**Kick-off: benchtop router table, complete with its router**

Home woodworkers with no room for a floor machine want to cut grooves, rebates and edge profiles by feeding wood past a fixed cutter. We will sell them a small table with its own router under it, 30,000 a year.

**Size**
- Bench space at most 700 x 500 mm at every fence setting, hose and cords aside.
- Working face at least 500 x 300 mm, at most 380 mm above the bench.
- At most 11 kg. It is held to the bench with M6 bolts.

**Cutting**
- 1/4 in shanks, gripped over at least 20 mm; cutters up to 25 mm across; at least 20,000 rpm.
- Cutter height adjustable over at least 35 mm, to within 0.25 mm. Raising it by hand takes 150 N at most.
- Fence at least 400 mm long and 70 mm high, square to the table within 0.5 degrees. It must allow grooves 45 mm in from a board's edge.
- Straightening an edge, with up to 5 mm taken off its full length.

**Loads and duty**
- 200 N down on the table; 100 N pushed back anywhere along the fence, at half its height.
- Weekend use, in runs of up to 10 minutes, in an unheated, sometimes damp garage full of wood dust.

**Electrical**
- 120 V, 60 Hz, NEMA 5-15 socket; at least 1,100 W and at most 12 A. Earthed.
- Started and stopped from the front, protected against overload, and impossible for a child to start when the owner is away.

**Must fit**
- Mitre gauges with a 3/4 x 3/8 in bar.
- A vacuum hose with a 57.2 mm cuff.
- Our stock cutter shield, which slides on an 8 mm pin and needs 80 mm of it.

**Shop:** we and our regular suppliers cover sheet metal, welding, casting, forging, machining, grinding, heat treatment, plastics and rubber moulding, extrusion, powder metal, woodworking, plating and painting, and we buy in electrical and standard parts.

**Design reasoning**

**What the brief comes down to**

Three demands pull against each other: over 1,100 W at 20,000 rpm, 11 kg in all, and a cutter that moves 35 mm under a table at most 380 mm high. The load cases are 200 N on the table, 100 N on the fence (worst at its end) and 150 N on a lifting handle.

**Getting the speed within the weight**

1. *A universal motor drives the cutter directly.* An induction motor turns at about 3,450 rpm, so it would need a 5.8:1 belt drive even for 20,000 rpm, and at this power it weighs over 10 kg alone. The chosen motor set takes 120 V, 11 A and 1,300 W, and runs at 23,000 rpm. A 25 mm cutter then runs at π x 0.025 x 383 = 30 m/s.

2. *The armature is built on the cutter spindle.* A 6003 bearing beside the collet takes the thrust. A 608 at the tail sits in a rubber cup, so it stays held when the nylon housing swells in damp air.

3. *Air leaves toward the cutter.* The fan draws it in at the cap, over the commutator and between the field poles, and blows it out through 19 slots 4 mm wide. This keeps chips away from the motor. A baffle stops the fan from drawing round the field. At an estimated 14 L/s and 450 W of loss, the rise is 450/(0.014 x 1.2 x 1,005) = 27 K.

**Moving the cutter, not the table**

4. *The motor slides on two 16 mm posts.* A motor screwed into a threaded ring would be simpler. With a 3 mm pitch, though, 35 mm takes 12 turns, and the cord would turn with it.

5. *One post guides.* Two bronze bushes spanning 83 mm run on the right post; the left has 0.2 mm more bore and only stops rotation. Two tight posts would bind on any error in their spacing. A handle is √(58² + 85²) = 103 mm from the guiding post, so a lift there jams only above a friction of 83/(2 x 103) = 0.40.

6. *An M10 rod sets the height.* Its knob carries the motor through a sleeve. One turn is 1.5 mm, so one of the knob's eight flutes is 0.19 mm. Springs help the weight to keep the motor on the knob. The carriage meets the base at the top of the 37 mm stroke, and a stop nut ends the drop at the bottom. A lever then presses a brass pad on the post.

7. *The collet has a taper of 6 degrees a side and closes on 28 mm of shank.* So slow a taper locks itself, so a circlip lets the nut draw the collet out. The spindle backs 20.5 mm of the collet. A taper 3 mm shorter would leave 3 mm more stroke, but would back only 17.5 mm, less than the 20 mm of grip asked for. A pin holds the spindle, and with the motor lowered a spanner reaches the nut from the side.

**A flat face with a slot that lasts**

8. *The top is 18 mm faced MDF, 600 x 360 mm with its ABS edge.* The mitre slot is an aluminium track, because bare MDF walls would wear. Its groove is 12.3 mm deep: a 12 mm board would be cut through, and 18 mm leaves 5.7 mm. Taken as a plain beam, without its cut-outs, over the 344 mm between the inner leg screws, the board sinks 200 x 344³/(48 x 3,000 x 171,000) = 0.3 mm under 200 N.

9. *Four folded legs of 1.5 mm steel carry it at 330 mm.* A closed cabinet of the same sheet would weigh 1.55 m x 0.312 m x 11.8 kg/m² = 5.7 kg against about 2.1 kg for the legs. That breaks the mass limit and shuts out the spanner. At the lowest setting the height knob is still 63 mm above the bench.

**Fence, edge straightening and chips**

10. *Two M6 bolts clamp the fence through slots in the top.* Steel plates under the board hold their square necks. With 1.5 N m on a knob, a bolt pulls 1.5/(0.2 x 0.006) = 1,250 N, which holds 250 N at a friction of 0.2. A 100 N push at the fence's end puts 100 x (230 + 95)/190 = 171 N on the nearer bolt. The slots let the face go back to 58 mm behind the cutter's axis, so a 25 mm cutter starts its groove 45.5 mm in from the board's edge. Slots 4 mm shorter would allow only 41.5 mm.

11. *The left face has an insert that slides forward.* It supports the edge after the cut. Its own knob draws it up onto a V, which keeps it parallel. Even 0.5° of draft on its front would use up the whole limit for squareness, so a slide in the tool moulds that front without draft. Shims behind a fixed face would be cheaper to tool, but are easily lost and fix the steps.

12. *The hood behind the cutter ends in a tapered port.* It is 57.8 mm at the mouth and narrows to 55.5 mm, so the 57.2 mm cuff seals about 29 mm in. An 8 mm post on the hood carries the shield.

**Power and protection**

13. *A closed box under the front left of the top holds the controls.* It has a two-pole paddle switch with a removable key and a 12 A breaker. The earth is unswitched and ends on a stud in the carriage. Its cores have the most slack, so they go taut last if a cord slips.

**How 30,000 a year shapes the pieces**

- *Top:* routed and drilled from faced board, with through bolts instead of threads in MDF where the load is high.
- *Legs and slot plates:* stamped, one thickness each. One leg shape serves all corners.
- *Base and carriage:* die-cast A380, drafted, then bored where posts, bushes and bearing sit.
- *Fence, insert, switch box:* moulded ABS, flame-retardant for the box.
- *Housing, cap, baffle:* flame-retardant glass-filled nylon. Handles, fan, knobs and lever are plain glass-filled nylon.
- *Spindle and collet:* 42CrMo4, turned, hardened and ground.
- *Posts:* ground C45 tube, chromed against rust.
- *Track and rod sleeve:* sawn aluminium sections.
- *Bought:* motor set, bearings, bushes, brushes, switch, breaker, cords, suppression parts and fasteners. The motor supplier winds and balances the armature on our spindle, with the fan already on.

**Order of assembly**

1. Press bushes and main bearing into the carriage.
2. Fit the finished rotor, slinger and spindle lock.
3. Fit field, baffle, brush holders and suppression parts in the housing; close it on the carriage.
4. Connect the cord; add cap, brushes, handles, height lock and collet.
5. Press posts into the base; add rod, springs, motor, sleeve and knob.
6. Band the top; add track, slot plates and legs, then the router.
7. Wire and close the switch box, and screw it on.
8. Build the fence and clamp it on.

**Check against the brief**

| Target | Verdict |
|---|---|
| Bench space 700 x 500 | met: 600 x 447, fence fully back |
| Face 500 x 300, height 380 | met: 600 x 360, 330 |
| 11 kg | met: 9.5 kg |
| M6 bench bolts | met: 6.5 mm holes |
| Shank grip 20 mm | met: the collet closes on 28 mm, and the taper backs 20.5 mm of it |
| 25 mm cutters | met: 51 mm hole |
| 20,000 rpm | to be tested: 23,000 rated, but a universal motor's speed varies with load |
| Height 35 mm, to 0.25 mm | met: 37 mm, 0.19 mm a flute |
| Lift 150 N | to be tested: estimated at 130 to 140 N; dry, dirty posts could exceed the limit, so wipers for the posts or softer plunge springs have to be worked out |
| Fence 400 x 70 | met: 460 x 80 |
| Square within 0.5° | main face and sliding insert square as drawn, to be tested |
| Groove 45 mm in | met: 58 mm to the groove's centre, 45.5 mm to its near side with a 25 mm cutter |
| Edge straightening 5 mm | met: 6.5 mm |
| 200 N on top, 100 N on fence | to be tested; slip works out at 171 N against 250 N a bolt, but the board's sag with its cut-outs and the load at its front edge, and the fence's bending, have to be worked out |
| 10-minute runs, damp, dust | to be tested |
| 120 V, 60 Hz, NEMA 5-15 | met: 120 V universal motor, 5-15P plug |
| 1,100 W, 12 A | met: 1,300 W, 11 A |
| Earthing | provided; continuity to be tested |
| Front switch, overload, child lock | met: paddle, breaker, key |
| Mitre bar | met: slot 19.2 mm wide, its floor 9.8 mm below the face |
| Hose | met: seals on the taper |
| Shield, 80 mm | met: 95 mm free |

**Weak spots**

- The rotor's first critical speed is estimated at 28,000 rpm, perhaps as low as 24,000. That is close to 23,000, which a universal motor can exceed when unloaded, and needs measuring. A governor must cap the speed at 23,000 rpm, and a spindle thicker between its bearings must lift even the lowest estimate to 1.2 x 23,000 = 27,600 rpm; its diameter, the armature iron it costs, and room and cooling for the governor have to be worked out.
- With the motor at its lowest, the router cord may bend to a 16 mm radius at the cap, tighter than the 24 mm we want. Bent so at every height change, a mains cord can fail, so a longer loop must keep the 24 mm, clear of knob and bench; its length and course over the whole stroke have to be worked out.
- The sliding insert supports only the lowest 24 mm of an edge.
- At 23,000 rpm the main bearing runs at about the catalogue speed limit of a 6003 with non-contact seals, so its temperature needs measuring. Its maker must confirm grease and cage for that speed, or a faster bearing must replace it.
- Radio interference is not yet measured.

**Rotor and cord hold up the table**

The model that follows doesn't have the changes to rotor and cord asked for above. Both hold up its release, because someone could be hurt.

design.py (build123d, millimetres) builds the pieces and their assembly, and ends with product, the parts list, where each made piece names the folder of its shop programs. Its other words: bodies: what moves as one, the first standing still; joins: how the copies of a body hold; joints: a tree, each at 0 in the pose drawn; after: joints that move first; holds_by: the pair that keeps a setting, or hand, or load; stops: copies that meet at the end of a range; followers: pushed along until they touch; springs: their two ends; cables: drawn only; order: each copy with the way it comes from, and how far; show: about six seconds of the product at work; comes_out: pulls right out; carries: the load of its use; yearly: how many are made in a year; spec: the ratings, loads, sizes and flows of such a product. Part 1 of 3:

FILE: design.py
"""Benchtop router table with a 120 V, 11 A plunge router hung under it."""
from math import cos, radians, sin, tan

from build123d import *


# Top, edge band and mitre track
TOP_L, TOP_W, TOP_T, TOP_R, TOP_Z, BAND_T, BAND_R, SEAM = 600, 360, 18, 15, 330, 4, 3, 0.2
UNDER_Z = TOP_Z - TOP_T
BIT_Y, BIT_HOLE, LEDGE_D, LEDGE_H = 12, 51, 56, 2.5
MITRE_W, MITRE_H = 19.2, 9.5  # takes the 3/4 x 3/8 in bar of a mitre gauge
TRACK_Y, TRACK_W, TRACK_H, TRACK_SCREW_X = -77, 25.2, 12, 204
GROOVE_W = TRACK_W + 0.2
M3_HOLE, M3_HEAD, M5_HOLE, M5_HEAD, WOOD_HEAD = 3.4, 6.7, 5.5, 11.2, 10  # countersunk screws
SINK = 0.3  # screw heads and the track lie this far under the working face
NOTCH_W, NOTCH_H = MITRE_W + 2, MITRE_H + SINK + 1  # the band stays 1 clear of the slot's walls and floor
SCALE_X, TICK_PITCH, TICKS, TICKS_IN_FRONT, TICK_W, TICK_DEPTH = 155, 3.175, 33, 12, 1, 0.3
TICK_LENGTHS = (14, 5, 9, 5)

# Legs
LEG_X, LEG_Y, LEG_T, LEG_R = 253, 134, 1.5, 2
LEG_TOP_W, LEG_FOOT_W, LEG_LAND, LEG_RELIEF = 97, 32, 7, 5.5
FOOT_L, FOOT_R, FOOT_HOLE, FOOT_HOLE_AT = 18, 3, 6.5, (18, 10.5)  # for work, the feet are bolted to a bench with M6
FLANGE_W, FLANGE_HOLE, LEG_SCREW_IN, LEG_SCREW_ALONG = 22, 6, 11, (29, 81)
RIB_X, RIB_Z, RIB_L, RIB_W, RIB_H = 21, 152, 195, 5, 2.5

# Fence: sizes from the middle of the face's lower edge
DRAFT, CORE_DRAFT = 1, 0.6
FENCE_Y, FENCE_L, FENCE_H, FENCE_WALL, FACE_T, FACE_LINE_Z = 28, 460, 80, 3, 4, 45
GAP_W, GAP_H, GAP_CORNER = 80, 70, 16
HOOD_W, HOOD_D, HOOD_H = 89, 95, 77
PORT_Z, PORT_END, PORT_D, PORT_BORE = 44, 197, 62, 57.8  # the taper takes the 57.2 cuff of a 2-1/2 in hose
SLEEVE_END, SLEEVE_L, SLEEVE_T = 190, 58, 1.5
DECK_D, DECK_H, GUSSET_X = 75, 27, (128, 205)
CLAMP_X, CLAMP_Y, BOLT_SLOT, TOP_SLOT, FENCE_TRAVEL = 95, 50, 6.6, 7.4, (-37, 42)
PLATE_W, PLATE_T, PLATE_R, PLATE_END, PLATE_HOLE, PLATE_HOLE_AT, PLATE_PILOT = 24, 2.5, 4, 26, 4.5, 18, (3, 13)
OUTFEED_X, OUTFEED_L, OUTFEED_H = -134, 164, DECK_H - FENCE_WALL
OUTFEED_BOLT_X, OUTFEED_TRAVEL, OUTFEED_D, TONGUE_X, TONGUE_D = -166, (-0.5, 6.5), 30, (-206, -110), 70
OUTFEED_GAP, OUTFEED_HEAD_Z, GUIDE_X, GUIDE_Y, GUIDE_W, GUIDE_H = 0.4, 4.4, -150, 8, 4, 1.5
NECK = 6.2  # square neck of a DIN 603 M6 bolt
KNOB_H, KNOB_STEM, KNOB_WING_H, KNOB_FLOOR, KNOB_TURNED = 27, 16, 13, 3.5, 65
M6_NUT, HOOD_RIB_PITCH, HOOD_RIB_H = (6, 10, 5.2), 22, 12
GUARD_Y, GUARD_Z, GUARD_D, GUARD_L, GUARD_THREAD, CLIP_Z, CLIP_HOLE, CLIP_WIRE = 20, 60, 8, 125, 29, 121, 1.6, 1.2

# Switch box: sizes from the middle of its roof
WALL = 2.5
BOX_X, BOX_Y, BOX_L, BOX_W, BOX_H = -101, -100, 96, 78, 65
BOX_SCREWS = [(-25, -23), (25, -23)]
COVER_SCREWS = [(x, y) for x in (-43.5, 43.5) for y in (-34.5, 34.5)]
SWITCH_Z, SWITCH_CUT = -39, (21, 34)
BOX_GLAND_Y, BOX_GLAND_Z, GLAND_HOLE, BREAKER_Y, BREAKER_HOLE = -4, -45, 16.4, 26, 11.4  # 35 behind the switch for its receptacles
SPLICE_D, SPLICE_L, SPLICE_Z = 6, 25, -10  # crimped on the earth cores of the two cords

# Router base and posts: sizes from the face that lies against the top
CAST_OUT, CAST_IN = 1.5, 2.5  # draft of the die castings
MOUNT_R, MOUNT_ANGLES = 75, (45, 135, 225, 315)
BASE_D, BASE_FLATS, BASE_OPENING, BASE_T, BASE_RING, BASE_RIM, BASE_BOSS_H, POST_BOSS_H = 164, 146, 88, 4, 7, 11, 14, 25
POST_X, POST_D, POST_BORE, POST_L, POST_TIGHT, POST_PLAY = 58, 16, 12, 142, 0.03, 0.07  # before the chrome, which adds 0.02
POST_SEAT = POST_BOSS_H - BASE_T - 1
ROD_X, ROD_Y = 17, 56  # close behind the motor, and beside the rear brush's way out
ROD_D, ROD_L, ROD_PITCH, ROD_BOSS, ROD_SLEEVE_D, ROD_SLEEVE_T = 10, 245, 1.5, 19, 15, 2
GRIP_D, GRIP_H, GRIP_FLUTES, HEIGHT_KNOB_H, HEIGHT_STEM, M10_NUT = 48, 18, 8, 30, 23, (10, 16, 8.4)
GRIP_FLOOR = HEIGHT_KNOB_H - GRIP_H + 2
RISE, DROP = 9, 28  # plunge stroke; at its top the collet stays 0.5 under the working face
SPRING_D, SPRING_WIRE, SPRING_COILS, SPRING_FREE = 11, 1, 45, 220

# Motor: heights from the joint between carriage and housing
FLANGE_T, SKIRT_D, SKIRT_H, CAST_WALL, COLUMN_H, COLUMN_DOWN = 4, 80, 25, 3, 40, 43
JOINT_Z = UNDER_Z - POST_BOSS_H - RISE - COLUMN_H
BUSH_D, BUSH_L, BUSH_TIGHT = 18, 15, 0.04  # two bushes on the right post guide the motor over 83
LOOSE_BORE = POST_D + 0.2  # the left post only keeps it from turning
BEARING_D, BEARING_BORE, BEARING_W, BEARING_Z, NOSE_H = 35, 17, 10, 27, 39.5  # bearing 6003 with non-contact seals
TAIL_D, TAIL_BORE, TAIL_W, TAIL_Z = 22, 8, 7, -99  # bearing 608
BEARING_SEAT, JOURNAL = BEARING_D - 0.01, BEARING_BORE + 0.005  # M6 and k5; only the main bearing locates the spindle
TAIL_SEAT, TAIL_FLOOR, CUP_FLOOR, CUP_LIP, CUP_SQUEEZE = TAIL_D + 2, TAIL_Z - 1.5, 1, 0.5, 0.15  # rubber cup round the tail bearing
SLINGER_D, SLINGER_HUB, SLINGER_H, SLINGER_T, SLINGER_BORE = 35, 22, 4.5, 1.5, BEARING_BORE - 0.02
CIRCLIP_Z = BEARING_Z + BEARING_W + SLINGER_H
RING_GROOVE_D, RING_GROOVE_W = 37, 1.6  # DIN 472 35
SHAFT_GROOVE_D, SHAFT_GROOVE_W = 16.2, 1.1  # DIN 471 17
LOCK_Z, LOCK_Y, LOCK_CORE, LOCK_THREAD, LOCK_SWING, PAD_D, PAD_L = 18.5, -28, 4.7, 14, 90, 4.9, 8
LEVER_L, LEVER_T, LEVER_HUB, LEVER_HUB_H = 56, 3, 17, 10
PIN_Z, PIN_D, PIN_TIP, PIN_L, PIN_NOSE, PIN_HEAD, PIN_TRAVEL, PIN_HOLE, CROSS_HOLE = 48, 8, 10, 38, (6, 4.5), (12, 2), 5.5, 8.2, 6.8
PIN_GROOVE_D, PIN_GROOVE_W, PIN_CLIP_D, PIN_CLIP_T = 7, 0.95, 14, 0.9  # DIN 6799 7
LUG_IN, LUG_OUT, LUG_W, LUG_TOP, LUG_DRAFT, CLIP_IN = 19, 37, 26, PIN_Z + 12.5, 1.2, 24.5  # 1.5 d from the pin's centre to each edge
CLIP_OUT = CLIP_IN + PIN_TRAVEL + PIN_CLIP_T  # the clip meets one of two lugs at each end of the push
SADDLE_W, SADDLE_Y, SADDLE_TOP, SADDLE_CORE = 22, -(CLIP_IN + CLIP_OUT) / 2, 38, (16, 8)
PIN_SPRING_D, PIN_SPRING_WIRE, PIN_SPRING_COILS, PIN_SPRING_FREE = 10.2, 0.8, 3, 14.5
PLAN = [(74, 23), (44, 29), (29.5, 44)]  # a quarter of the housing's outline
PLAN_R, HOUSING_H, CAP_H, CAP_LAP = 7, 72, 43, 27
TUBES = [(x, y) for x in (-42.5, 42.5) for y in (-17, 17)]
TUBE_SHORT, BULKHEAD_X, BULKHEAD_T = 0.1, 43.5, 2.6
TUBE_CORE, SPIGOT_D, SPIGOT_H, PILOT = 6.2, 7, 2, 3.6
FIELD_D, FIELD_BORE, STACK_Z, STACK_H, COIL_H, FIELD_SCREW_X = 76, 43, -54, 45, 12, 32
FIELD_SEAT, YOKE_BORE, POLE_GAP, STACK_TOP = FIELD_D - 0.08, 55, 24, STACK_Z + STACK_H
TOWER_D, TOWER_Z, WINDOW_Z, ARM_W, WEB_Y, WELL_D, WELL_Z = 45, -91, -81, 17, 6, 19, -88
BRUSH_Z, BRUSH_D, BRUSH_OUT, COMMUTATOR_D, CARBON = -80, 13, 32, 24, (9.5, 6.4, 16)
BRUSH_FLATS, BRUSH_TIGHT, BRUSH_COLLAR, BRUSH_THREAD, BRUSH_SEAT, BRUSH_END, BRUSH_DISC = 10, 0.08, 15, 12, 33, 38, 0.6
BRUSH_CAP_END, BRUSH_HOLE, KEEPER_T, KEEPER_L, KEEPER_PLAY = 44.5, BRUSH_THREAD + 1, 2, 5.5, 0.2
FORK_W, FORK_L, FORK_H = BRUSH_COLLAR + 1, 10, 12
BAFFLE_D, BAFFLE_EYE, BAFFLE_H, BAFFLE_T = 77, 52, 5.5, 1.5
VENT_R, VENT, CAP_GLAND, CAP_BORE, CAP_BOSS_Z = 29, (11, 4), (-36, 17), 9, WELL_Z - WALL + HOUSING_H
EARTH, EARTH_L, LEAD_X, LEAD_Y, LEAD_HOLE, BLOCK_R, BLOCK_ANGLE, BLOCK_WEB = (-54, 17), 80, 15, 26, 8, 40, 135, 9
CAPACITOR_X, CAPACITOR_BOX, CAPACITOR_PITCH, WIRE_END = -34.5, (18, 8.5, 14.5), 15, 3  # lies between the two left webs
CHOKE_X, CHOKE_Y, CHOKE_D, CHOKE_L, CHOKE_PITCH, SOCKET_H, SOCKET_PLAY, SOCKET_WALL = 28, 25, 8, 22, 5, 16, 0.3, 1.5
HANDLE_Y, HANDLE_W, HANDLE_D, HANDLE_R, HANDLE_H, HANDLE_ROUND = 85, 35, 38, 13, 78, 8
HANDLE_FLOOR, HANDLE_BORE, HANDLE_BOSS_H, HANDLE_KEY, HANDLE_KEY_H, ROD_LUG_H = 4, 9.5, 13, 10, 2.5, 13

# Spindle, fan and collet
SPINDLE_TOP, THREAD_D, THREAD_PITCH, THREAD_Z, RELIEF_W, RELIEF_D = 75, 16, 1.5, 59, 3, 13.6
NOSE_D, COLLAR_D, FAN_SEAT, CORE_SEAT, COMMUTATOR_SEAT, CORE_TIGHT, LEAD_IN = 16.8, 21, 16, 13, 11, 0.02, 0.4
COMMUTATOR_Z = (-87, -70)
FAN_D, FAN_Z, FAN_H, FAN_DISC, FAN_BLADES = 66, 6, 12, 2, 11
SHANK, COLLET_BORE = 6.35, 6.38  # 1/4 in router bits slide in while the nut is slack
TAPER, MOUTH_D, TAPER_Z, SHANK_BORE, SHANK_BORE_Z = 6, 12, 52.5, 6.6, PIN_Z
COLLET_Z, COLLET_L, COLLET_CONE, COLLET_SHOULDER, SLIT_W, SLIT_L = 54.5, 28, 21.5, 22.5, 0.6, 24.5  # the taper backs 20.5 of it
COLLET_NECK, COLLET_GROOVE_D, COLLET_GROOVE_W, COLLET_GROOVE_Z = 10, 9.6, 1.1, 25.5  # DIN 471 10
NUT_AF, NUT_Z, NUT_H, NUT_HOLE = 21, 60, 19.5, COLLET_NECK + 0.4
NUT_DEPTH = COLLET_Z + COLLET_SHOULDER - NUT_Z
BIT_Z, BIT_L, BIT_CUT = 52, 48, 16

CORD, LEAD, THIN_LEAD = 8, 2.8, 1.6  # three cores of 16 AWG, for 13 A; the capacitor's leads are 22 AWG
WASHER_T, THIN_WASHER_T, ROD_WASHER_T, TAG_T, LOCK_SCREW_L = 1.6, 0.5, 2, 0.8, 30

CUT = Mode.SUBTRACT
ON = (Align.CENTER, Align.CENTER, Align.MIN)
UNDER = (Align.CENTER, Align.CENTER, Align.MAX)
FROM_Y = (Align.CENTER, Align.MIN)


def slope(angle):
    return tan(radians(angle))


def polar(r, angle):
    return r * cos(radians(angle)), r * sin(radians(angle))


def up(z=0):
    return Plane.XY.offset(z)


def down(z=0):
    """A sketch plane that extrudes downward; its y is the piece's -y."""
    return Plane((0, 0, z), x_dir=(1, 0, 0), z_dir=(0, 0, -1))


def peg(d, z0, z1, draft=0, mode=Mode.ADD):
    """A round boss or hole that is d across at z0 and narrows by the draft toward z1."""
    height = abs(z1 - z0)
    with Locations((up if z1 > z0 else down)(z0).location):
        if draft:
            return Cone(d / 2, d / 2 - height * slope(draft), height, align=ON, mode=mode)
        return Cylinder(d / 2, height, align=ON, mode=mode)


def roots(body, z):
    """The inside corners where walls and bosses stand on the flat at this height."""
    return body.edges().filter_by_position(Axis.Z, z - 0.01, z + 0.01).filter_by(lambda e: e.bounding_box().size.Z < 0.01 and e.is_interior)


def revolved(outline):
    """The solid that an outline of (radius, z) points gives about Z."""
    with BuildPart() as body:
        with BuildSketch(Plane.XZ):
            Polygon(*outline, align=None)
        revolve()
    return body.part


def tube(outside, bore, length):
    return revolved([(bore / 2, 0), (outside / 2, 0), (outside / 2, length), (bore / 2, length)])


# Places that several pieces share
LEG_PLACES = [Pos(x * LEG_X, y * LEG_Y) * Rot(Z=90 * k) for k, (x, y) in enumerate([(-1, -1), (1, -1), (1, 1), (-1, 1)])]
LEG_HOLES = [p for a in LEG_SCREW_ALONG for p in ((a, LEG_SCREW_IN), (LEG_SCREW_IN, a))]
LEG_SCREWS = [tuple((leg * Pos(*p)).position)[:2] for leg in LEG_PLACES for p in LEG_HOLES]
MOUNTS = [polar(MOUNT_R, a) for a in MOUNT_ANGLES]
ROUTER_SCREWS = [(x, BIT_Y + y) for x, y in MOUNTS]
SWITCH_SCREWS = [(BOX_X + x, BOX_Y + y) for x, y in BOX_SCREWS]
TRACK_SCREWS = [(k * TRACK_SCREW_X, TRACK_Y) for k in (-1, 0, 1)]
SLOT_ENDS = [FENCE_Y + CLAMP_Y + t + s * NECK / 4 for s, t in zip((-1, 1), FENCE_TRAVEL)]
SLOT_L = SLOT_ENDS[1] - SLOT_ENDS[0]
SLOTS = [(s * CLAMP_X, sum(SLOT_ENDS) / 2) for s in (-1, 1)]
PLATE_HOLES = [(0, s * (SLOT_L / 2 + PLATE_HOLE_AT)) for s in (-1, 1)]
PLATE_SCREWS = [(x, y + along) for x, y in SLOTS for _, along in PLATE_HOLES]
SCALE = [(BIT_Y + (k - TICKS_IN_FRONT) * TICK_PITCH, TICK_LENGTHS[k % 4]) for k in range(TICKS)]
CLAMPS = [(-CLAMP_X, CLAMP_Y), (CLAMP_X, CLAMP_Y)]
POSTS = [(-POST_X, 0), (POST_X, 0)]
HANDLES = [(0, -HANDLE_Y), (0, HANDLE_Y)]
FIELD_SCREWS = [(-FIELD_SCREW_X, 0), (FIELD_SCREW_X, 0)]
CHOKE_SOCKETS = [(CHOKE_X, -CHOKE_Y), (CHOKE_X, CHOKE_Y)]
ROD = (ROD_X, ROD_Y)
ROD_SLEEVE_L = HOUSING_H + CAP_H
SPRING_L = UNDER_Z - BASE_T - (JOINT_Z + WELL_Z)
PIN_SPRING_L = PIN_TIP + PIN_L - LUG_OUT


def box_wall(turn, half, along, z):
    """A place on the outside of a drafted wall of the switch box, with its z pointing out."""
    return Rot(Z=turn) * Pos(along, -half + z * slope(DRAFT), z) * Rot(X=90 - DRAFT)


SWITCH_AT = box_wall(0, BOX_W / 2, 0, SWITCH_Z)
BOX_GLANDS = [box_wall(90 * s, BOX_L / 2, s * BOX_GLAND_Y, BOX_GLAND_Z) for s in (-1, 1)]


# ---- Table


def make_top():
    with BuildPart() as top:
        with BuildSketch(down()):
            RectangleRounded(TOP_L - 2 * BAND_T, TOP_W - 2 * BAND_T, TOP_R - BAND_T)
        extrude(amount=TOP_T)
        with Locations((0, TRACK_Y)):
            Box(TOP_L, GROOVE_W, TRACK_H + SINK, align=UNDER, mode=CUT)
        with Locations((0, BIT_Y)):
            CounterBoreHole(BIT_HOLE / 2, LEDGE_D / 2, LEDGE_H)
        with Locations(*LEG_SCREWS, *ROUTER_SCREWS):
            CounterSinkHole(M5_HOLE / 2, M5_HEAD / 2 + SINK, counter_sink_angle=90)
        with Locations(*SWITCH_SCREWS):
            CounterSinkHole(M5_HOLE / 2, WOOD_HEAD / 2 + SINK, counter_sink_angle=90)
        with Locations(*TRACK_SCREWS):
            Hole(M3_HOLE / 2)
        with BuildSketch():  # the fence bolts pass through these slots
            with Locations(*SLOTS):
                SlotCenterToCenter(SLOT_L, TOP_SLOT, rotation=90)
        extrude(amount=-TOP_T, mode=CUT)
        with Locations(*PLATE_SCREWS):
            peg(PLATE_PILOT[0], -TOP_T, PLATE_PILOT[1] - TOP_T, mode=CUT)
        with BuildSketch():  # two fence scales in eighths of an inch
            for y, length in SCALE:
                with Locations((SCALE_X - length / 2, y)):
                    SlotCenterToCenter(length, TICK_W)
            with Locations((SCALE_X, (SCALE[0][0] + SCALE[-1][0]) / 2)):
                SlotCenterToCenter((TICKS - 1) * TICK_PITCH, TICK_W, rotation=90)
            mirror(about=Plane.YZ)
        extrude(amount=-TICK_DEPTH, mode=CUT)
    return top.part


def make_edge_band():
    with BuildPart() as band:
        with BuildSketch(down()):
            RectangleRounded(TOP_L, TOP_W, TOP_R)
            offset(amount=-BAND_T, mode=CUT)
        extrude(amount=TOP_T)
        fillet([edge for face in band.faces().filter_by(Plane.XY) for edge in face.outer_wire().edges()], BAND_R)
        with Locations((0, TRACK_Y)):
            Box(TOP_L + 1, NOTCH_W, NOTCH_H, align=UNDER, mode=CUT)
        with Locations((0, TOP_W / 2)):  # butt seam
            Box(SEAM, 4 * BAND_T, TOP_T, align=UNDER, mode=CUT)
    return band.part


def make_track():
    with BuildPart() as track:
        Box(TOP_L - 2 * BAND_T, TRACK_W, TRACK_H, align=UNDER)
        Box(TOP_L, MITRE_W, MITRE_H, align=UNDER, mode=CUT)
        with Locations(*[(x, 0, -MITRE_H) for x, _ in TRACK_SCREWS]):
            CounterSinkHole(M3_HOLE / 2, M3_HEAD / 2 + SINK, counter_sink_angle=90)
    return track.part


def make_slot_plate():
    """Takes the head and the square neck of a fence bolt, and spreads its pull over the board"""
    with BuildPart() as plate:
        with BuildSketch():
            RectangleRounded(PLATE_W, SLOT_L + 2 * PLATE_END, PLATE_R)
            SlotCenterToCenter(SLOT_L, BOLT_SLOT, rotation=90, mode=CUT)
        extrude(amount=PLATE_T)
        with Locations(*PLATE_HOLES):
            Hole(PLATE_HOLE / 2)
    return plate.part

def make_leg():
    """Two like faces about a corner bend on the Z axis, each with a foot tab, a top flange and a rib."""
    bend = LEG_R + LEG_T
    with BuildPart() as leg:
        with BuildSketch(Plane.YZ):
            with BuildLine():
                FilletPolyline((-FOOT_L, LEG_T / 2), (LEG_T / 2, LEG_T / 2), (LEG_T / 2, UNDER_Z - LEG_T / 2), (FLANGE_W, UNDER_Z - LEG_T / 2), radius=LEG_R + LEG_T / 2)
            trace(line_width=LEG_T)
        extrude(amount=LEG_TOP_W, dir=(1, 0, 0))
        with BuildSketch(Plane.XZ):
            Polygon((LEG_RELIEF, 0), (LEG_FOOT_W, 0), (LEG_FOOT_W, LEG_LAND), (LEG_TOP_W, UNDER_Z - LEG_LAND), (LEG_TOP_W, UNDER_Z), (LEG_RELIEF, UNDER_Z),
                    (LEG_RELIEF, UNDER_Z - LEG_RELIEF), (bend, UNDER_Z - LEG_RELIEF), (bend, LEG_RELIEF), (LEG_RELIEF, LEG_RELIEF), align=None)
        extrude(amount=FLANGE_W, both=True, mode=Mode.INTERSECT)
        fillet(leg.edges().filter_by(Axis.Z).group_by(Axis.Y)[0], FOOT_R)
        with BuildSketch(up(UNDER_Z)):  # mitre between the two flanges
            Polygon((LEG_RELIEF, LEG_RELIEF - 1), (FLANGE_W + 1, FLANGE_W), (LEG_RELIEF, FLANGE_W), align=None)
        extrude(amount=-LEG_T, mode=CUT)
        for inward, mode in ((0, Mode.ADD), (LEG_T, CUT)):
            with BuildSketch(Plane.XZ.offset(-inward)):
                with Locations((RIB_X, RIB_Z)):
                    SlotOverall(RIB_L + 2 * RIB_H, RIB_W + 2 * RIB_H, rotation=90)
            extrude(amount=RIB_H, taper=45, mode=mode)
        with Locations((FOOT_HOLE_AT[0], -FOOT_HOLE_AT[1])):
            peg(FOOT_HOLE, 0, LEG_T, mode=CUT)
        with Locations(*[(a, LEG_SCREW_IN) for a in LEG_SCREW_ALONG]):
            peg(FLANGE_HOLE, UNDER_Z - LEG_T, UNDER_Z, mode=CUT)
        mirror(about=Plane((0, 0, 0), z_dir=(1, -1, 0)))
        with BuildSketch(up(LEG_RELIEF)):
            with Locations((bend, bend)):
                Circle(bend)
                Circle(LEG_R, mode=CUT)
            Rectangle(bend, bend, align=Align.MIN, mode=Mode.INTERSECT)
        extrude(amount=UNDER_Z - 2 * LEG_RELIEF)
    return leg.part


# ---- Fence


def fence_rooms():
    """The hollows under the deck and in the hood; ribs stay between them, and two guide the outfeed face."""
    end, hood, left, right = FENCE_L / 2 - FENCE_WALL, HOOD_W / 2, OUTFEED_X - OUTFEED_L / 2, OUTFEED_X + OUTFEED_L / 2
    with BuildPart() as rooms:
        with BuildSketch():
            for x0, x1, y0 in ((-end, left - 2, FENCE_WALL), (left, right, -FACE_T), (right + 2, -hood, FENCE_WALL), (hood, -OUTFEED_X - 1, FENCE_WALL), (-OUTFEED_X + 1, end, FENCE_WALL)):
                with Locations((x0, y0)):
                    RectangleRounded(x1 - x0, DECK_D - FENCE_WALL - y0, 2, align=Align.MIN)
        extrude(amount=OUTFEED_H, taper=CORE_DRAFT)
        with BuildSketch():
            with Locations((0, FENCE_WALL - 1)):
                RectangleRounded(HOOD_W - 2 * FENCE_WALL, HOOD_D - 2 * FENCE_WALL + 1, 2.5, align=FROM_Y)
        extrude(amount=HOOD_H - FENCE_WALL, taper=DRAFT)
        fillet(rooms.faces().filter_by(Plane.XY).filter_by(lambda f: f.center().Z > 1).edges(), 1)
    return rooms.part


def hood_ribs():
    """Four ribs under the hood's roof carry a push on the guard post to the walls"""
    roof = HOOD_H - FENCE_WALL
    with BuildPart() as ribs:
        for z, y, width, depth in ((roof, HOOD_D / 2 - 0.5, HOOD_W - 12, HOOD_D - 11), (roof - HOOD_RIB_H, GUARD_Y, HOOD_RIB_PITCH + 4, HOOD_RIB_PITCH + 4)):
            with BuildSketch(up(z)):
                with Locations((0, y)):
                    Rectangle(width, depth)
        loft(ruled=True)
        with BuildSketch(down(roof)):
            with Locations((0, -GUARD_Y)), PolarLocations(HOOD_RIB_PITCH / 2, 4):
                Rectangle(2.2, 2 * HOOD_D)
        extrude(amount=HOOD_RIB_H, taper=DRAFT, mode=Mode.INTERSECT)
    return ribs.part


def vee(width, depth, z, start, end):
    """A blunt V that hangs from this height and runs along y, where the outfeed face is guided."""
    with BuildPart() as body:
        with BuildSketch(Plane((GUIDE_X, start, z), x_dir=(1, 0, 0), z_dir=(0, 1, 0))):
            Trapezoid(width, depth, 45, align=FROM_Y)
        extrude(amount=end - start)
    return body.part


def make_fence():
    rooms, ribs, guide = fence_rooms(), hood_ribs(), vee(GUIDE_W, GUIDE_H, OUTFEED_H, GUIDE_Y, DECK_D - 2)
    with BuildPart() as fence:
        for width, depth, height in ((FENCE_L, FACE_T, FENCE_H), (FENCE_L, DECK_D, DECK_H), (HOOD_W, HOOD_D, HOOD_H)):
            with BuildSketch():
                Rectangle(width, 2 * depth)
            extrude(amount=height, taper=DRAFT)
        split(bisect_by=Plane.XZ, keep=Keep.BOTTOM)
        fillet(fence.edges().filter_by(Axis.Y).filter_by_position(Axis.Z, DECK_H, HOOD_H).filter_by(lambda e: abs(e.center().X) < HOOD_W), 2)
        for x in (s * x for s in (-1, 1) for x in GUSSET_X):
            for z, thick, depth in ((DECK_H, 2.4, DECK_D - 15), (FENCE_H - 8, 1.4, FACE_T)):
                with BuildSketch(up(z)):
                    with Locations((x, 1)):
                        Rectangle(thick, depth, align=FROM_Y)
            loft(ruled=True)
        with Locations(Pos(0, PORT_END, PORT_Z) * Rot(X=90)):
            peg(PORT_D, 0, PORT_END - HOOD_D + 2, -CORE_DRAFT)
            peg(PORT_BORE, 0, PORT_END - HOOD_D + 6, CORE_DRAFT, CUT)
        add(rooms, mode=CUT)
        add([ribs, guide])
        with BuildSketch(Plane.XZ) as gap:
            Rectangle(GAP_W, 2 * GAP_H)
            chamfer(gap.vertices().group_by(Axis.Y)[-1], GAP_CORNER)
        extrude(amount=-2 * FACE_T, taper=DRAFT, mode=CUT)
        with Locations((0, 0, FACE_LINE_Z)):
            Box(FENCE_L, 1.6, 1.6, mode=CUT)
        with Locations(*CLAMPS):  # tubes carry the knobs' force down to the top
            peg(14, 0, OUTFEED_H, -CORE_DRAFT)
            peg(BOLT_SLOT, DECK_H, 0, -CORE_DRAFT, CUT)
        with BuildSketch(up(OUTFEED_H)):  # the outfeed bolt's shank runs between the ends of this slot
            with Locations((OUTFEED_BOLT_X, CLAMP_Y - sum(OUTFEED_TRAVEL) / 2)):
                SlotOverall(6 + OUTFEED_TRAVEL[1] - OUTFEED_TRAVEL[0], BOLT_SLOT, rotation=90)
        extrude(amount=FENCE_WALL, mode=CUT)
        with Locations((0, GUARD_Y)):
            peg(GUARD_D + 0.4, HOOD_H - FENCE_WALL, HOOD_H, mode=CUT)
    return fence.part


def outfeed_plan(ahead=0):
    with BuildSketch() as plan:
        with Locations((OUTFEED_X, -ahead)):
            Rectangle(OUTFEED_L - 0.6, OUTFEED_D + ahead, align=FROM_Y)
        with Locations((TONGUE_X[0], 0)):
            Rectangle(TONGUE_X[1] - TONGUE_X[0], TONGUE_D, align=Align.MIN)
        fillet(plan.vertices().filter_by(lambda v: v.Y > 0), 4)
    return plan.sketch


def make_outfeed_face():
    """Its loosened knob slides it; tightened, the knob draws it up onto the fence's V, which keeps it parallel."""
    plan, blank, height, seat = outfeed_plan(), outfeed_plan(1), OUTFEED_H - OUTFEED_GAP, OUTFEED_HEAD_Z - OUTFEED_GAP
    keel, groove = vee(GUIDE_W + 1.5, GUIDE_H, height - WALL, 1.5, TONGUE_D - 1.5), vee(GUIDE_W, GUIDE_H + 0.2, height, GUIDE_Y - 1, TONGUE_D)
    with BuildPart() as face:
        extrude(blank, height, taper=0.5)
        split(bisect_by=Plane.XZ, keep=Keep.BOTTOM)  # the front has no draft: a slide in the tool moulds it square
        fillet(face.faces().sort_by(Axis.Z)[-1].edges(), 1)
        with BuildSketch():
            offset(plan, -WALL)
        extrude(amount=height - WALL, taper=CORE_DRAFT, mode=CUT)
        fillet(roots(face.part, height - WALL), 0.8)
        add(keel)
        add(groove, mode=CUT)
        with Locations((OUTFEED_BOLT_X, CLAMP_Y)):  # this column holds the bolt's head 1 over the top, so that it can't drop out
            peg(14, seat, height - WALL, -CORE_DRAFT)
        with BuildSketch(up(seat)):
            with Locations((OUTFEED_BOLT_X, CLAMP_Y)):
                Rectangle(BOLT_SLOT, BOLT_SLOT)
        extrude(amount=height - seat, taper=CORE_DRAFT, mode=CUT)
    return face.part


def knob_plan(inset=0):
    with BuildSketch() as plan:
        Polygon((46, 0), (0, 11.5), (-46, 0), (0, -11.5), align=None)
        fillet(plan.vertices().filter_by(lambda v: abs(v.X) < 1), 30)
        fillet(plan.vertices().filter_by(lambda v: abs(v.Y) < 1), 5)
        if inset:
            offset(amount=-inset)
    return plan.sketch


def make_knob():
    outside, inside, nut = knob_plan(), knob_plan(2), make_nut(*M6_NUT)
    with BuildPart() as knob:
        extrude(down(KNOB_H) * outside, KNOB_WING_H, taper=DRAFT)
        peg(KNOB_STEM, 0, KNOB_H - KNOB_WING_H, -DRAFT)
        extrude(down(KNOB_H) * inside, KNOB_WING_H - 2, taper=DRAFT, mode=CUT)
        fillet(roots(knob.part, KNOB_H - KNOB_WING_H + 2), 0.6)
        peg(12, KNOB_FLOOR + M6_NUT[2] + 2, KNOB_H, -DRAFT, CUT)
        add(Pos(Z=KNOB_FLOOR) * nut, mode=CUT)  # moulded round an M6 nut
        Hole(BOLT_SLOT / 2)
    return knob.part


def make_sleeve():
    bore = PORT_D + 2 * (PORT_END - SLEEVE_END + SLEEVE_L) * slope(CORE_DRAFT) + 0.1
    with BuildPart() as sleeve:
        peg(bore + 2 * SLEEVE_T, 0, SLEEVE_L, CORE_DRAFT)
        peg(bore, 0, SLEEVE_L, CORE_DRAFT, CUT)
    return sleeve.part


def make_guard_post():
    with BuildPart() as post:
        peg(GUARD_D, 0, GUARD_L)
        chamfer(post.edges().filter_by(GeomType.CIRCLE), 0.5)
        with Locations(Pos(Z=CLIP_Z) * Rot(Y=90)):
            Cylinder(CLIP_HOLE / 2, GUARD_D, mode=CUT)
    return post.part


# ---- Switch box


def box_plan(inset=0):
    """The outline at the rim."""
    flare = BOX_H * slope(DRAFT) - inset
    with BuildSketch() as plan:
        RectangleRounded(BOX_L + 2 * flare, BOX_W + 2 * flare, 6 - inset)
    return plan.sketch


def make_switch_box():
    outside, inside = box_plan(), box_plan(WALL)
    with BuildPart() as box:
        extrude(up(-BOX_H) * outside, BOX_H, taper=DRAFT)
        extrude(up(-BOX_H) * inside, BOX_H - WALL, taper=DRAFT, mode=CUT)
        fillet(roots(box.part, -WALL), 1)
        with Locations(*BOX_SCREWS):  # blind, so that the screws stay clear of the wiring
            peg(10, -22.5, -1, -CORE_DRAFT)
            peg(4, 0, -20, CORE_DRAFT, CUT)
        with Locations(*COVER_SCREWS):
            peg(8, -BOX_H, -1, -CORE_DRAFT)
            peg(2.9, -BOX_H, 14 - BOX_H, CORE_DRAFT, CUT)
            peg(5.6, 0, 16 - BOX_H, CORE_DRAFT, CUT)
        with Locations(SWITCH_AT * Rot(X=DRAFT)):
            Box(*SWITCH_CUT, 3 * WALL, mode=CUT)
        with Locations(*[g * Rot(X=DRAFT) for g in BOX_GLANDS]):
            Cylinder(GLAND_HOLE / 2, 3 * WALL, mode=CUT)
    return box.part


def make_box_cover():
    outside = box_plan()
    with BuildPart() as cover:
        extrude(down() * outside, WALL, taper=DRAFT)
        with BuildSketch():  # ribs that enter the box and stiffen the cover
            with GridLocations(0, BOX_W - 5, 1, 2):
                Rectangle(BOX_L - 26, 1.6)
        extrude(amount=3, taper=2)
        with Locations(*COVER_SCREWS):
            Hole(3.9 / 2)
        with Locations((0, BREAKER_Y)):
            Hole(BREAKER_HOLE / 2)
    return cover.part


# ---- Router


def base_casting():
    with BuildPart() as base:
        with BuildSketch(down()):
            Circle(BASE_D / 2)
            Rectangle(BASE_D + 1, BASE_FLATS, mode=Mode.INTERSECT)
        extrude(amount=BASE_RIM, taper=CAST_OUT)
        with BuildSketch(up(-BASE_RIM)) as pocket:
            Circle(BASE_D / 2 - CAST_WALL)
            Rectangle(BASE_D, BASE_FLATS - 2 * CAST_WALL, mode=Mode.INTERSECT)
            fillet(pocket.vertices().filter_by(lambda v: abs(v.Y) > 1), 10)
        extrude(amount=BASE_RIM - BASE_T, taper=4, mode=CUT)
        peg(BASE_OPENING + 2 * CAST_WALL + 2, -BASE_T, -BASE_RING, 4)  # low, to clear the spindle lock's button
        with BuildSketch(down(-BASE_T)):
            with Locations((ROD_X, 0)):
                Rectangle(3.5, BASE_FLATS - 3)
        extrude(amount=BASE_RING - BASE_T, taper=4)
        with Locations(*POSTS):
            peg(POST_D + 9, -BASE_T, -POST_BOSS_H, CAST_OUT)
            peg(POST_D - 0.5, -POST_BOSS_H, -BASE_T - 0.3, CAST_IN, CUT)
        for places, boss, cored in ((MOUNTS, 11, 3.9), ([ROD], ROD_BOSS, ROD_D - 1.9)):
            with Locations(*places):
                peg(boss, -BASE_T, -BASE_BOSS_H, 2)
                peg(cored, -BASE_BOSS_H, 0, CAST_IN, CUT)
        peg(BASE_OPENING, 0, -BASE_RIM, -3, CUT)
        fillet(roots(base.part, -BASE_T), 0.5)
    return base.part


def make_base():
    casting = base_casting()
    with BuildPart() as base:
        add(casting)
        with Locations(*POSTS):
            peg(POST_D, -POST_BOSS_H, -BASE_T, mode=CUT)
        with Locations(*MOUNTS):
            Hole(5 / 2)
        with Locations(ROD):
            Hole(ROD_D / 2)
    return base.part


def make_post():
    """From its pressed end at z = 0 to the running end."""
    with BuildPart() as post:
        peg(POST_D + POST_TIGHT, 0, POST_SEAT)
        peg(POST_D - POST_PLAY, POST_SEAT, POST_L)
        rims = post.edges().filter_by(GeomType.CIRCLE).sort_by(Axis.Z)
        chamfer([rims[0], rims[-1]], 0.5)
        peg(POST_BORE, 0, POST_L, mode=CUT)
    return post.part


def grip_plan(inset=0):
    with BuildSketch() as plan:
        Circle(GRIP_D / 2)
        with PolarLocations(GRIP_D / 2 + 4, GRIP_FLUTES):
            Circle(7, mode=CUT)
        fillet(plan.vertices(), 3.5)
        if inset:
            offset(amount=-inset)
    return plan.sketch


def make_height_knob():
    """It lifts the motor through the rod's sleeve and turns below the cap; the stop nut meets the floor of its hollow"""
    outside, inside, nut = grip_plan(), grip_plan(2), make_nut(*M10_NUT)
    with BuildPart() as knob:
        extrude(down(HEIGHT_KNOB_H) * outside, GRIP_H, taper=DRAFT)
        peg(HEIGHT_STEM, 0, HEIGHT_KNOB_H - GRIP_H, -DRAFT)
        extrude(down(HEIGHT_KNOB_H) * inside, HEIGHT_KNOB_H - GRIP_FLOOR, taper=DRAFT, mode=CUT)
        fillet(roots(knob.part, GRIP_FLOOR), 0.6)
        add(Pos(Z=KNOB_FLOOR) * nut, mode=CUT)
        Hole((ROD_D + 1) / 2)
    return knob.part


def make_rod_sleeve():
    return tube(ROD_SLEEVE_D, ROD_SLEEVE_D - 2 * ROD_SLEEVE_T, ROD_SLEEVE_L)


def motor_plan(inset=0):
    """The outline that carriage, housing and cap share: a barrel between two wings for the posts."""
    half = PLAN + [(-x, y) for x, y in reversed(PLAN)]
    with BuildSketch() as plan:
        Polygon(*half, *[(-x, -y) for x, y in half], align=None)
        fillet(plan.vertices(), PLAN_R)
        if inset:
            offset(amount=-inset)
    return plan.sketch


def carriage_room():
    """The fan chamber, the cored bearing seat and the hollow of the spindle lock's saddle."""
    with BuildPart() as room:
        peg(SKIRT_D - 2 * CAST_WALL - 1, 0, SKIRT_H - CAST_WALL, 2)
        peg(BEARING_D - 0.5, SKIRT_H - CAST_WALL, BEARING_Z + BEARING_W - 0.3, CAST_IN)
        peg(BEARING_D - 4.5, BEARING_Z + BEARING_W - 0.3, NOSE_H, 5)
        with BuildSketch(up(SKIRT_H - CAST_WALL)):
            with Locations((0, SADDLE_Y)):
                RectangleRounded(*SADDLE_CORE, 2)
        extrude(amount=SADDLE_TOP - SKIRT_H, taper=3)
        fillet(room.faces().filter_by(Plane.XY).filter_by(lambda f: f.center().Y < -CLIP_IN).edges(), 1)
    return room.part


def carriage_casting():
    plan, room = motor_plan(), carriage_room()
    with BuildPart() as carriage:
        extrude(plan, FLANGE_T, taper=CAST_IN)
        with BuildSketch():
            RectangleRounded(HANDLE_W, 2 * HANDLE_Y + HANDLE_D, HANDLE_R)
            with Locations((ROD_X, ROD_Y / 2)):  # ear for the height rod
                SlotCenterToCenter(ROD_Y, ROD_BOSS + 4, rotation=90)
        extrude(amount=FLANGE_T, taper=CAST_IN)
        peg(SKIRT_D, FLANGE_T, SKIRT_H, CAST_OUT)
        flare = (PIN_Z - PIN_CLIP_D / 2 - SKIRT_H) * slope(LUG_DRAFT)
        with BuildSketch(up(SKIRT_H)):  # two lugs of the spindle lock, sized at the clip's rim; chips fall out between them
            for near, far in ((LUG_IN, CLIP_IN), (CLIP_OUT, LUG_OUT)):
                with Locations((0, -(near + far) / 2)):
                    RectangleRounded(LUG_W, far - near + 2 * flare, 1.5)
        extrude(amount=LUG_TOP - SKIRT_H, taper=LUG_DRAFT)
        with BuildSketch(up(SKIRT_H)):  # a hollow saddle under the clip ties the lugs to each other and to the nose, against the spanner's torque
            with Locations((0, SADDLE_Y)):
                Rectangle(SADDLE_W, 2 * (CLIP_OUT - CLIP_IN))
            with Locations((0, -LUG_IN)):
                Rectangle(LUG_W - 1, 6)
        extrude(amount=SADDLE_TOP - SKIRT_H, taper=CAST_OUT)
        peg(BEARING_D + 9, SKIRT_H, NOSE_H, CAST_OUT)
        for turn, reach, height in ((0, POST_X, 20), (180, POST_X, 20), (90, HANDLE_Y, 11), (270, HANDLE_Y, 11)):
            with BuildSketch(up(FLANGE_T).rotated((0, 0, turn))):
                Rectangle(reach, 4.5, align=(Align.MIN, Align.CENTER))
            extrude(amount=height - FLANGE_T, taper=CAST_IN)
        with BuildSketch():  # boss of the plunge lock, cored from below and from the front
            with Locations((POST_X, LOCK_Y - 0.5)):
                RectangleRounded(13, 20, 2, align=FROM_Y)
        extrude(amount=LOCK_Z + 6, taper=CAST_OUT)
        with Locations(POSTS[1]):  # the guiding column runs on into the housing
            peg(BUSH_D + 6, 0, -COLUMN_DOWN, 0.8)
        for post, bore, foot, draft in ((POSTS[0], LOOSE_BORE, 0, 2.3), (POSTS[1], BUSH_D, -COLUMN_DOWN, 1.5)):
            with Locations(post):
                peg(bore + 9, FLANGE_T, COLUMN_H, 1.2)
                for end in (foot, COLUMN_H):
                    peg(bore - 0.4, end, (foot + COLUMN_H) / 2, draft, CUT)
        with BuildSketch():
            with Locations((POST_X, LOCK_Y + 3)):
                RectangleRounded(6.5, 11.5, 2, align=FROM_Y)
        extrude(amount=LOCK_Z - 6, taper=3, mode=CUT)
        with Locations(Pos(POST_X, LOCK_Y - 0.5, LOCK_Z) * Rot(X=-90)):
            peg(LOCK_CORE, 0, -LOCK_Y - 6, 2, CUT)
        with Locations(*HANDLES):
            peg(13.5, FLANGE_T, HANDLE_BOSS_H, 2)
            peg(3.9, 0, HANDLE_BOSS_H, 2.8, CUT)
        with BuildSketch():
            with Locations(*HANDLES):
                RectangleRounded(HANDLE_KEY + 0.4, HANDLE_KEY + 0.4, 2.2)
        extrude(amount=HANDLE_KEY_H, taper=5, mode=CUT)
        with Locations(ROD):
            peg(ROD_BOSS, FLANGE_T, ROD_LUG_H, 2)
            peg(ROD_D + 2.4, 0, ROD_LUG_H, 3, CUT)
        add(room, mode=CUT)
        with BuildSketch(up(SKIRT_H - CAST_WALL)):  # air outlets, too narrow for a fingertip
            with PolarLocations(VENT_R, 19, -45, 285):
                SlotOverall(*VENT)
        extrude(amount=CAST_WALL, taper=5, mode=CUT)
        fillet(roots(carriage.part, FLANGE_T), 0.8)
    return carriage.part

def make_carriage():
    casting = carriage_casting()
    with BuildPart() as carriage:
        add(casting)
        peg(BEARING_SEAT, 0, BEARING_Z + BEARING_W, mode=CUT)
        peg(RING_GROOVE_D, BEARING_Z - RING_GROOVE_W, BEARING_Z, mode=CUT)
        with Locations(Pos(POST_X, LOCK_Y, LOCK_Z) * Rot(X=-90)):
            peg(6, -1, LOCK_THREAD, mode=CUT)
            peg(5, 0, -LOCK_Y, mode=CUT)
        for post, bore in zip(POSTS, (LOOSE_BORE, BUSH_D)):
            with Locations(post):
                Hole(bore / 2)
        with Locations(*HANDLES):
            Hole(5 / 2)
        with Locations(EARTH):
            Hole(4 / 2)
        with Locations(*TUBES):
            Hole(4.5 / 2)
            peg(SPIGOT_D, 0, SPIGOT_H, mode=CUT)
        with Locations(Pos(Z=PIN_Z) * Rot(X=90)):
            peg(PIN_HOLE, 0, LUG_OUT + 1, mode=CUT)
    return carriage.part


def brush_body(start, end, less=0):
    """A brush holder's section along z: two flats keep it from turning."""
    with BuildPart() as body:
        with BuildSketch(up(start)):
            Circle((BRUSH_D - less) / 2)
            Rectangle(BRUSH_D, BRUSH_FLATS - less, mode=Mode.INTERSECT)
        extrude(amount=end - start)
    return body.part


def tower_windows():
    """The cooling air comes in between the four arms of the bearing bridge, straight onto commutator and brushes"""
    with BuildPart() as windows:
        with BuildSketch(up(TOWER_Z)):
            Circle(TOWER_D / 2 + 2)
            Circle(TAIL_SEAT / 2 + WALL + 1, mode=CUT)
            with PolarLocations(0, 2, 0, 180):
                Rectangle(2 * TOWER_D, ARM_W, mode=CUT)
        extrude(amount=WINDOW_Z - TOWER_Z, taper=2)
    return windows.part


def tail_webs():
    """They brace the tail bearing against the wells and the brush bridge"""
    foot = TAIL_FLOOR - WALL
    outline = revolved([(0, -HOUSING_H), (POST_X, -HOUSING_H), (POST_X, WELL_Z), (POST_X - WELL_D / 2, WELL_Z), (TAIL_SEAT / 2, foot), (0, foot)])
    with BuildPart() as webs:
        with BuildSketch(down(-HOUSING_H)):
            with GridLocations(0, 2 * WEB_Y, 1, 2):
                Rectangle(2 * POST_X, WALL)
            Rectangle(WALL, 2 * BRUSH_OUT - 1)
        extrude(amount=-HOUSING_H - foot, taper=CORE_DRAFT)
        add(outline, mode=Mode.INTERSECT)
    return webs.part


def make_housing():
    outside, inside, brush_seats = motor_plan(), motor_plan(WALL), brush_body(-BRUSH_OUT, BRUSH_OUT, BRUSH_TIGHT)
    floor, webs, windows = WALL - HOUSING_H, tail_webs(), tower_windows()
    with BuildPart() as housing:
        extrude(down() * outside, HOUSING_H, taper=DRAFT)
        with BuildPart(mode=CUT):
            extrude(down() * inside, HOUSING_H - WALL, taper=DRAFT)
            with BuildSketch(up(floor)):  # two bulkheads tie the screw tubes to the walls, and so keep field and tail bearing on the axis
                with GridLocations(2 * BULKHEAD_X, 0, 2, 1):
                    Rectangle(BULKHEAD_T, FIELD_D)
            extrude(amount=-1 - floor, taper=0.5, mode=CUT)
        with BuildSketch(down(-HOUSING_H)):  # bridge for the brush holders
            Rectangle(BRUSH_FLATS + 5, 2 * BRUSH_OUT)
        extrude(amount=-HOUSING_H - BRUSH_Z + BRUSH_D / 2 + 2.2, taper=DRAFT)
        fillet(housing.edges().filter_by(Axis.Y).group_by(Axis.Z)[0], BRUSH_D / 2)
        with BuildSketch(down(-HOUSING_H)):
            with Locations((0, BRUSH_OUT - WALL)):
                Rectangle(FORK_W + 2 * WALL, FORK_L + WALL, align=FROM_Y)
            with Locations((0, BRUSH_OUT)):
                Rectangle(FORK_W, FORK_L, align=FROM_Y, mode=CUT)
            mirror(about=Plane.XZ)
        extrude(amount=FORK_H, taper=DRAFT)
        add(webs)
        peg(TOWER_D, -HOUSING_H, TOWER_Z, DRAFT)
        peg(TAIL_SEAT + 2 * WALL + 0.5, TOWER_Z, TAIL_FLOOR - WALL, DRAFT)
        peg(TOWER_D - 2 * WALL, floor, TOWER_Z + WALL, DRAFT, CUT)
        peg(TAIL_SEAT, TAIL_FLOOR, TOWER_Z + WALL, mode=CUT)
        peg(TAIL_SEAT + 1.5, TOWER_Z + WALL, TAIL_Z + TAIL_W, 15, CUT)
        add([windows, Pos(Z=BRUSH_Z) * Rot(Z=90) * Rot(Y=90) * brush_seats], mode=CUT)
        with BuildSketch(up(floor)):  # ribs whose ledges seat the field and whose straight lands grip it
            with PolarLocations(FIELD_D / 2 - 1.8, 4, 45):
                Rectangle(14, 2.6, align=(Align.MIN, Align.CENTER))
            with PolarLocations(FIELD_D / 2 - 1.8, 2, 90), GridLocations(0, 2 * WEB_Y, 1, 2):
                Rectangle(6.2, 2.6, align=(Align.MIN, Align.CENTER))
        extrude(amount=STACK_TOP - 1 - floor, taper=CORE_DRAFT)
        peg(FIELD_SEAT, STACK_Z, STACK_TOP, mode=CUT)
        peg(FIELD_D + 1.5, STACK_TOP, STACK_TOP - 5, 12, CUT)
        with Locations(*FIELD_SCREWS):
            peg(9, STACK_Z, floor, -DRAFT)
            peg(PILOT, STACK_Z, -HOUSING_H, CORE_DRAFT, CUT)
        with Locations(*TUBES):  # they end short of the rim, so that their screws draw it tight on the carriage
            peg(9, -TUBE_SHORT, floor, -CORE_DRAFT)
            peg(SPIGOT_D - 0.1, -TUBE_SHORT, SPIGOT_H - TUBE_SHORT)
            peg(PILOT, SPIGOT_H, -18, CORE_DRAFT, CUT)
            peg(TUBE_CORE, -HOUSING_H, -20.5, CORE_DRAFT, CUT)
        with Locations(*POSTS):  # wells for the posts' ends, with pointed spring guides that also take the cap's screws
            peg(WELL_D + 2 * WALL, -HOUSING_H, WELL_Z - WALL, DRAFT)
            peg(WELL_D, floor, WELL_Z, DRAFT, CUT)
            peg(8.2, WELL_Z, WELL_Z + 18, CORE_DRAFT)
            peg(7.8, WELL_Z + 18, WELL_Z + 21, 35)
            peg(PILOT, WELL_Z - WALL, WELL_Z + 17.5, CORE_DRAFT, CUT)
        with Locations(polar(BLOCK_R, BLOCK_ANGLE)):  # boss of the terminal block
            peg(6.5, floor, floor + 11, DRAFT)
            peg(2.4, -HOUSING_H, floor + 9, CORE_DRAFT, CUT)
        with Locations(*CHOKE_SOCKETS):  # a socket for the choke beside each brush
            peg(CHOKE_D + SOCKET_PLAY + 2 * SOCKET_WALL, -HOUSING_H - SOCKET_H, -HOUSING_H, -DRAFT)
            peg(CHOKE_D + SOCKET_PLAY, -HOUSING_H, -HOUSING_H - SOCKET_H, -CORE_DRAFT, CUT)
        with GridLocations(2 * LEAD_X, 2 * LEAD_Y, 2, 2):  # the field's leads pass here, and a fifth of the air, onto the coils' ends
            peg(LEAD_HOLE, -HOUSING_H, floor, mode=CUT)
        with Locations(EARTH):
            peg(8.6, -HOUSING_H, floor, mode=CUT)
    return housing.part


def make_bearing_cup():
    """Drawn free. Its lip keeps it on the ring; squeezed by the housing, it holds the ring when the nylon swells, and damps the rotor"""
    ring_top = TAIL_Z + TAIL_W - TAIL_FLOOR
    with BuildPart() as cup:
        peg(TAIL_SEAT + CUP_SQUEEZE, 0, ring_top + CUP_FLOOR)
        chamfer(cup.edges().filter_by(GeomType.CIRCLE).sort_by(Axis.Z)[0], 0.5)
        peg(TAIL_D - CUP_SQUEEZE, CUP_FLOOR, ring_top, mode=CUT)
        peg(TAIL_D - 2 * CUP_LIP, ring_top, ring_top + CUP_FLOOR, -20, CUT)
        Hole(16 / 2)
    return cup.part


def cap_plan(inset=0):
    return motor_plan((HOUSING_H - CAP_LAP) * slope(DRAFT) - 0.2 - WALL + inset)


def make_cap():
    """The housing's floor is z = 0. It bears on the two wells, and its skirt laps over the housing."""
    outside, inside = cap_plan(), cap_plan(WALL)
    with BuildPart() as cap:
        extrude(down(CAP_LAP) * outside, CAP_LAP + CAP_H, taper=DRAFT)
        fillet(cap.faces().sort_by(Axis.Z)[0].edges(), 3)
        extrude(down(CAP_LAP) * inside, CAP_LAP + CAP_H - WALL, taper=DRAFT, mode=CUT)
        with Locations(*POSTS):
            peg(CAP_BORE + 4, CAP_BOSS_Z, 1 - CAP_H, -CORE_DRAFT)
            peg(CAP_BORE, CAP_BOSS_Z - 3, -CAP_H, -CORE_DRAFT, CUT)
            Hole(4.6 / 2)
        with Locations(CAP_GLAND):
            Hole(GLAND_HOLE / 2)
        with BuildSketch(up(WALL - CAP_H)):  # a rib behind each brush holder's collar keeps it in against the brush's spring
            with PolarLocations(BRUSH_END + KEEPER_PLAY, 2, 90):
                Rectangle(KEEPER_L, KEEPER_T, align=(Align.MIN, Align.CENTER))
        extrude(amount=BRUSH_Z + HOUSING_H + CAP_H - WALL, taper=CORE_DRAFT)
        with Locations(Pos(Z=BRUSH_Z + HOUSING_H) * Rot(X=90)):  # the brushes are changed through these holes
            Hole(BRUSH_HOLE / 2)
        with BuildSketch(up(-CAP_H)):  # air inlets
            with GridLocations(6, 38, 7, 2):
                SlotOverall(28, 3, rotation=90)
        extrude(amount=WALL, mode=CUT)
    return cap.part


def handle_plan(inset=0):
    with BuildSketch() as plan:
        RectangleRounded(HANDLE_W - 2 * inset, HANDLE_D - 2 * inset, HANDLE_R - inset)
    return plan.sketch


def make_handle():
    outside, inside = handle_plan(), handle_plan(WALL)
    with BuildPart() as handle:
        extrude(down() * outside, HANDLE_H, taper=DRAFT)
        fillet(handle.faces().sort_by(Axis.Z)[0].edges(), HANDLE_ROUND)
        with BuildPart(mode=CUT) as room:
            extrude(down() * inside, HANDLE_H - WALL, taper=DRAFT)
            fillet(room.faces().sort_by(Axis.Z)[0].edges(), HANDLE_ROUND - WALL)
        peg(HANDLE_BORE + 4, 0, 1 - HANDLE_H, -CORE_DRAFT)
        peg(HANDLE_BORE, -HANDLE_FLOOR, -HANDLE_H, -CORE_DRAFT, CUT)
        with BuildSketch():  # a square spigot keeps it from turning
            RectangleRounded(HANDLE_KEY, HANDLE_KEY, 2)
        extrude(amount=HANDLE_KEY_H, taper=5)
        Hole(M5_HOLE / 2)
    return handle.part


def make_lever():
    """Two wings that clear the carriage all round, moulded on the head of the lock screw, whose bearing face is z = 0."""
    screw = make_hex_screw()
    with BuildPart() as lever:
        peg(LEVER_HUB, -LEVER_T, LEVER_HUB_H - LEVER_T, 2)
        with BuildSketch(up(-LEVER_T)):
            SlotOverall(LEVER_L, 12)
        extrude(amount=LEVER_T, taper=2)
        with BuildSketch():
            SlotOverall(LEVER_L - 4, 3)
        extrude(amount=6, taper=2)
        add(screw, mode=CUT)
    return lever.part


def make_lock_pad():
    with BuildPart() as pad:
        peg(PAD_D, 0, PAD_L)
        chamfer(pad.edges().filter_by(GeomType.CIRCLE), 0.3)
    return pad.part


def make_lock_pin():
    """From its tip at z = 0 to the button."""
    groove = CLIP_OUT - PIN_TIP
    with BuildPart() as pin:
        peg(PIN_NOSE[0], 0, PIN_NOSE[1])
        peg(PIN_D, PIN_NOSE[1], PIN_L)
        peg(PIN_HEAD[0], PIN_L, PIN_L + PIN_HEAD[1])
        rims = pin.edges().filter_by(GeomType.CIRCLE).sort_by(Axis.Z)
        chamfer([rims[0], rims[-1]], 0.5)
        with Locations((0, 0, groove)):
            Cylinder(PIN_D / 2, PIN_GROOVE_W, align=UNDER, mode=CUT)
            Cylinder(PIN_GROOVE_D / 2, PIN_GROOVE_W, align=UNDER)
    return pin.part


def make_spring(outside, wire, length):
    return tube(outside, outside - 2 * wire, length)


def taper_d(z):
    """The collet taper's diameter at a height."""
    return MOUTH_D - 2 * (SPINDLE_TOP - z) * slope(TAPER)
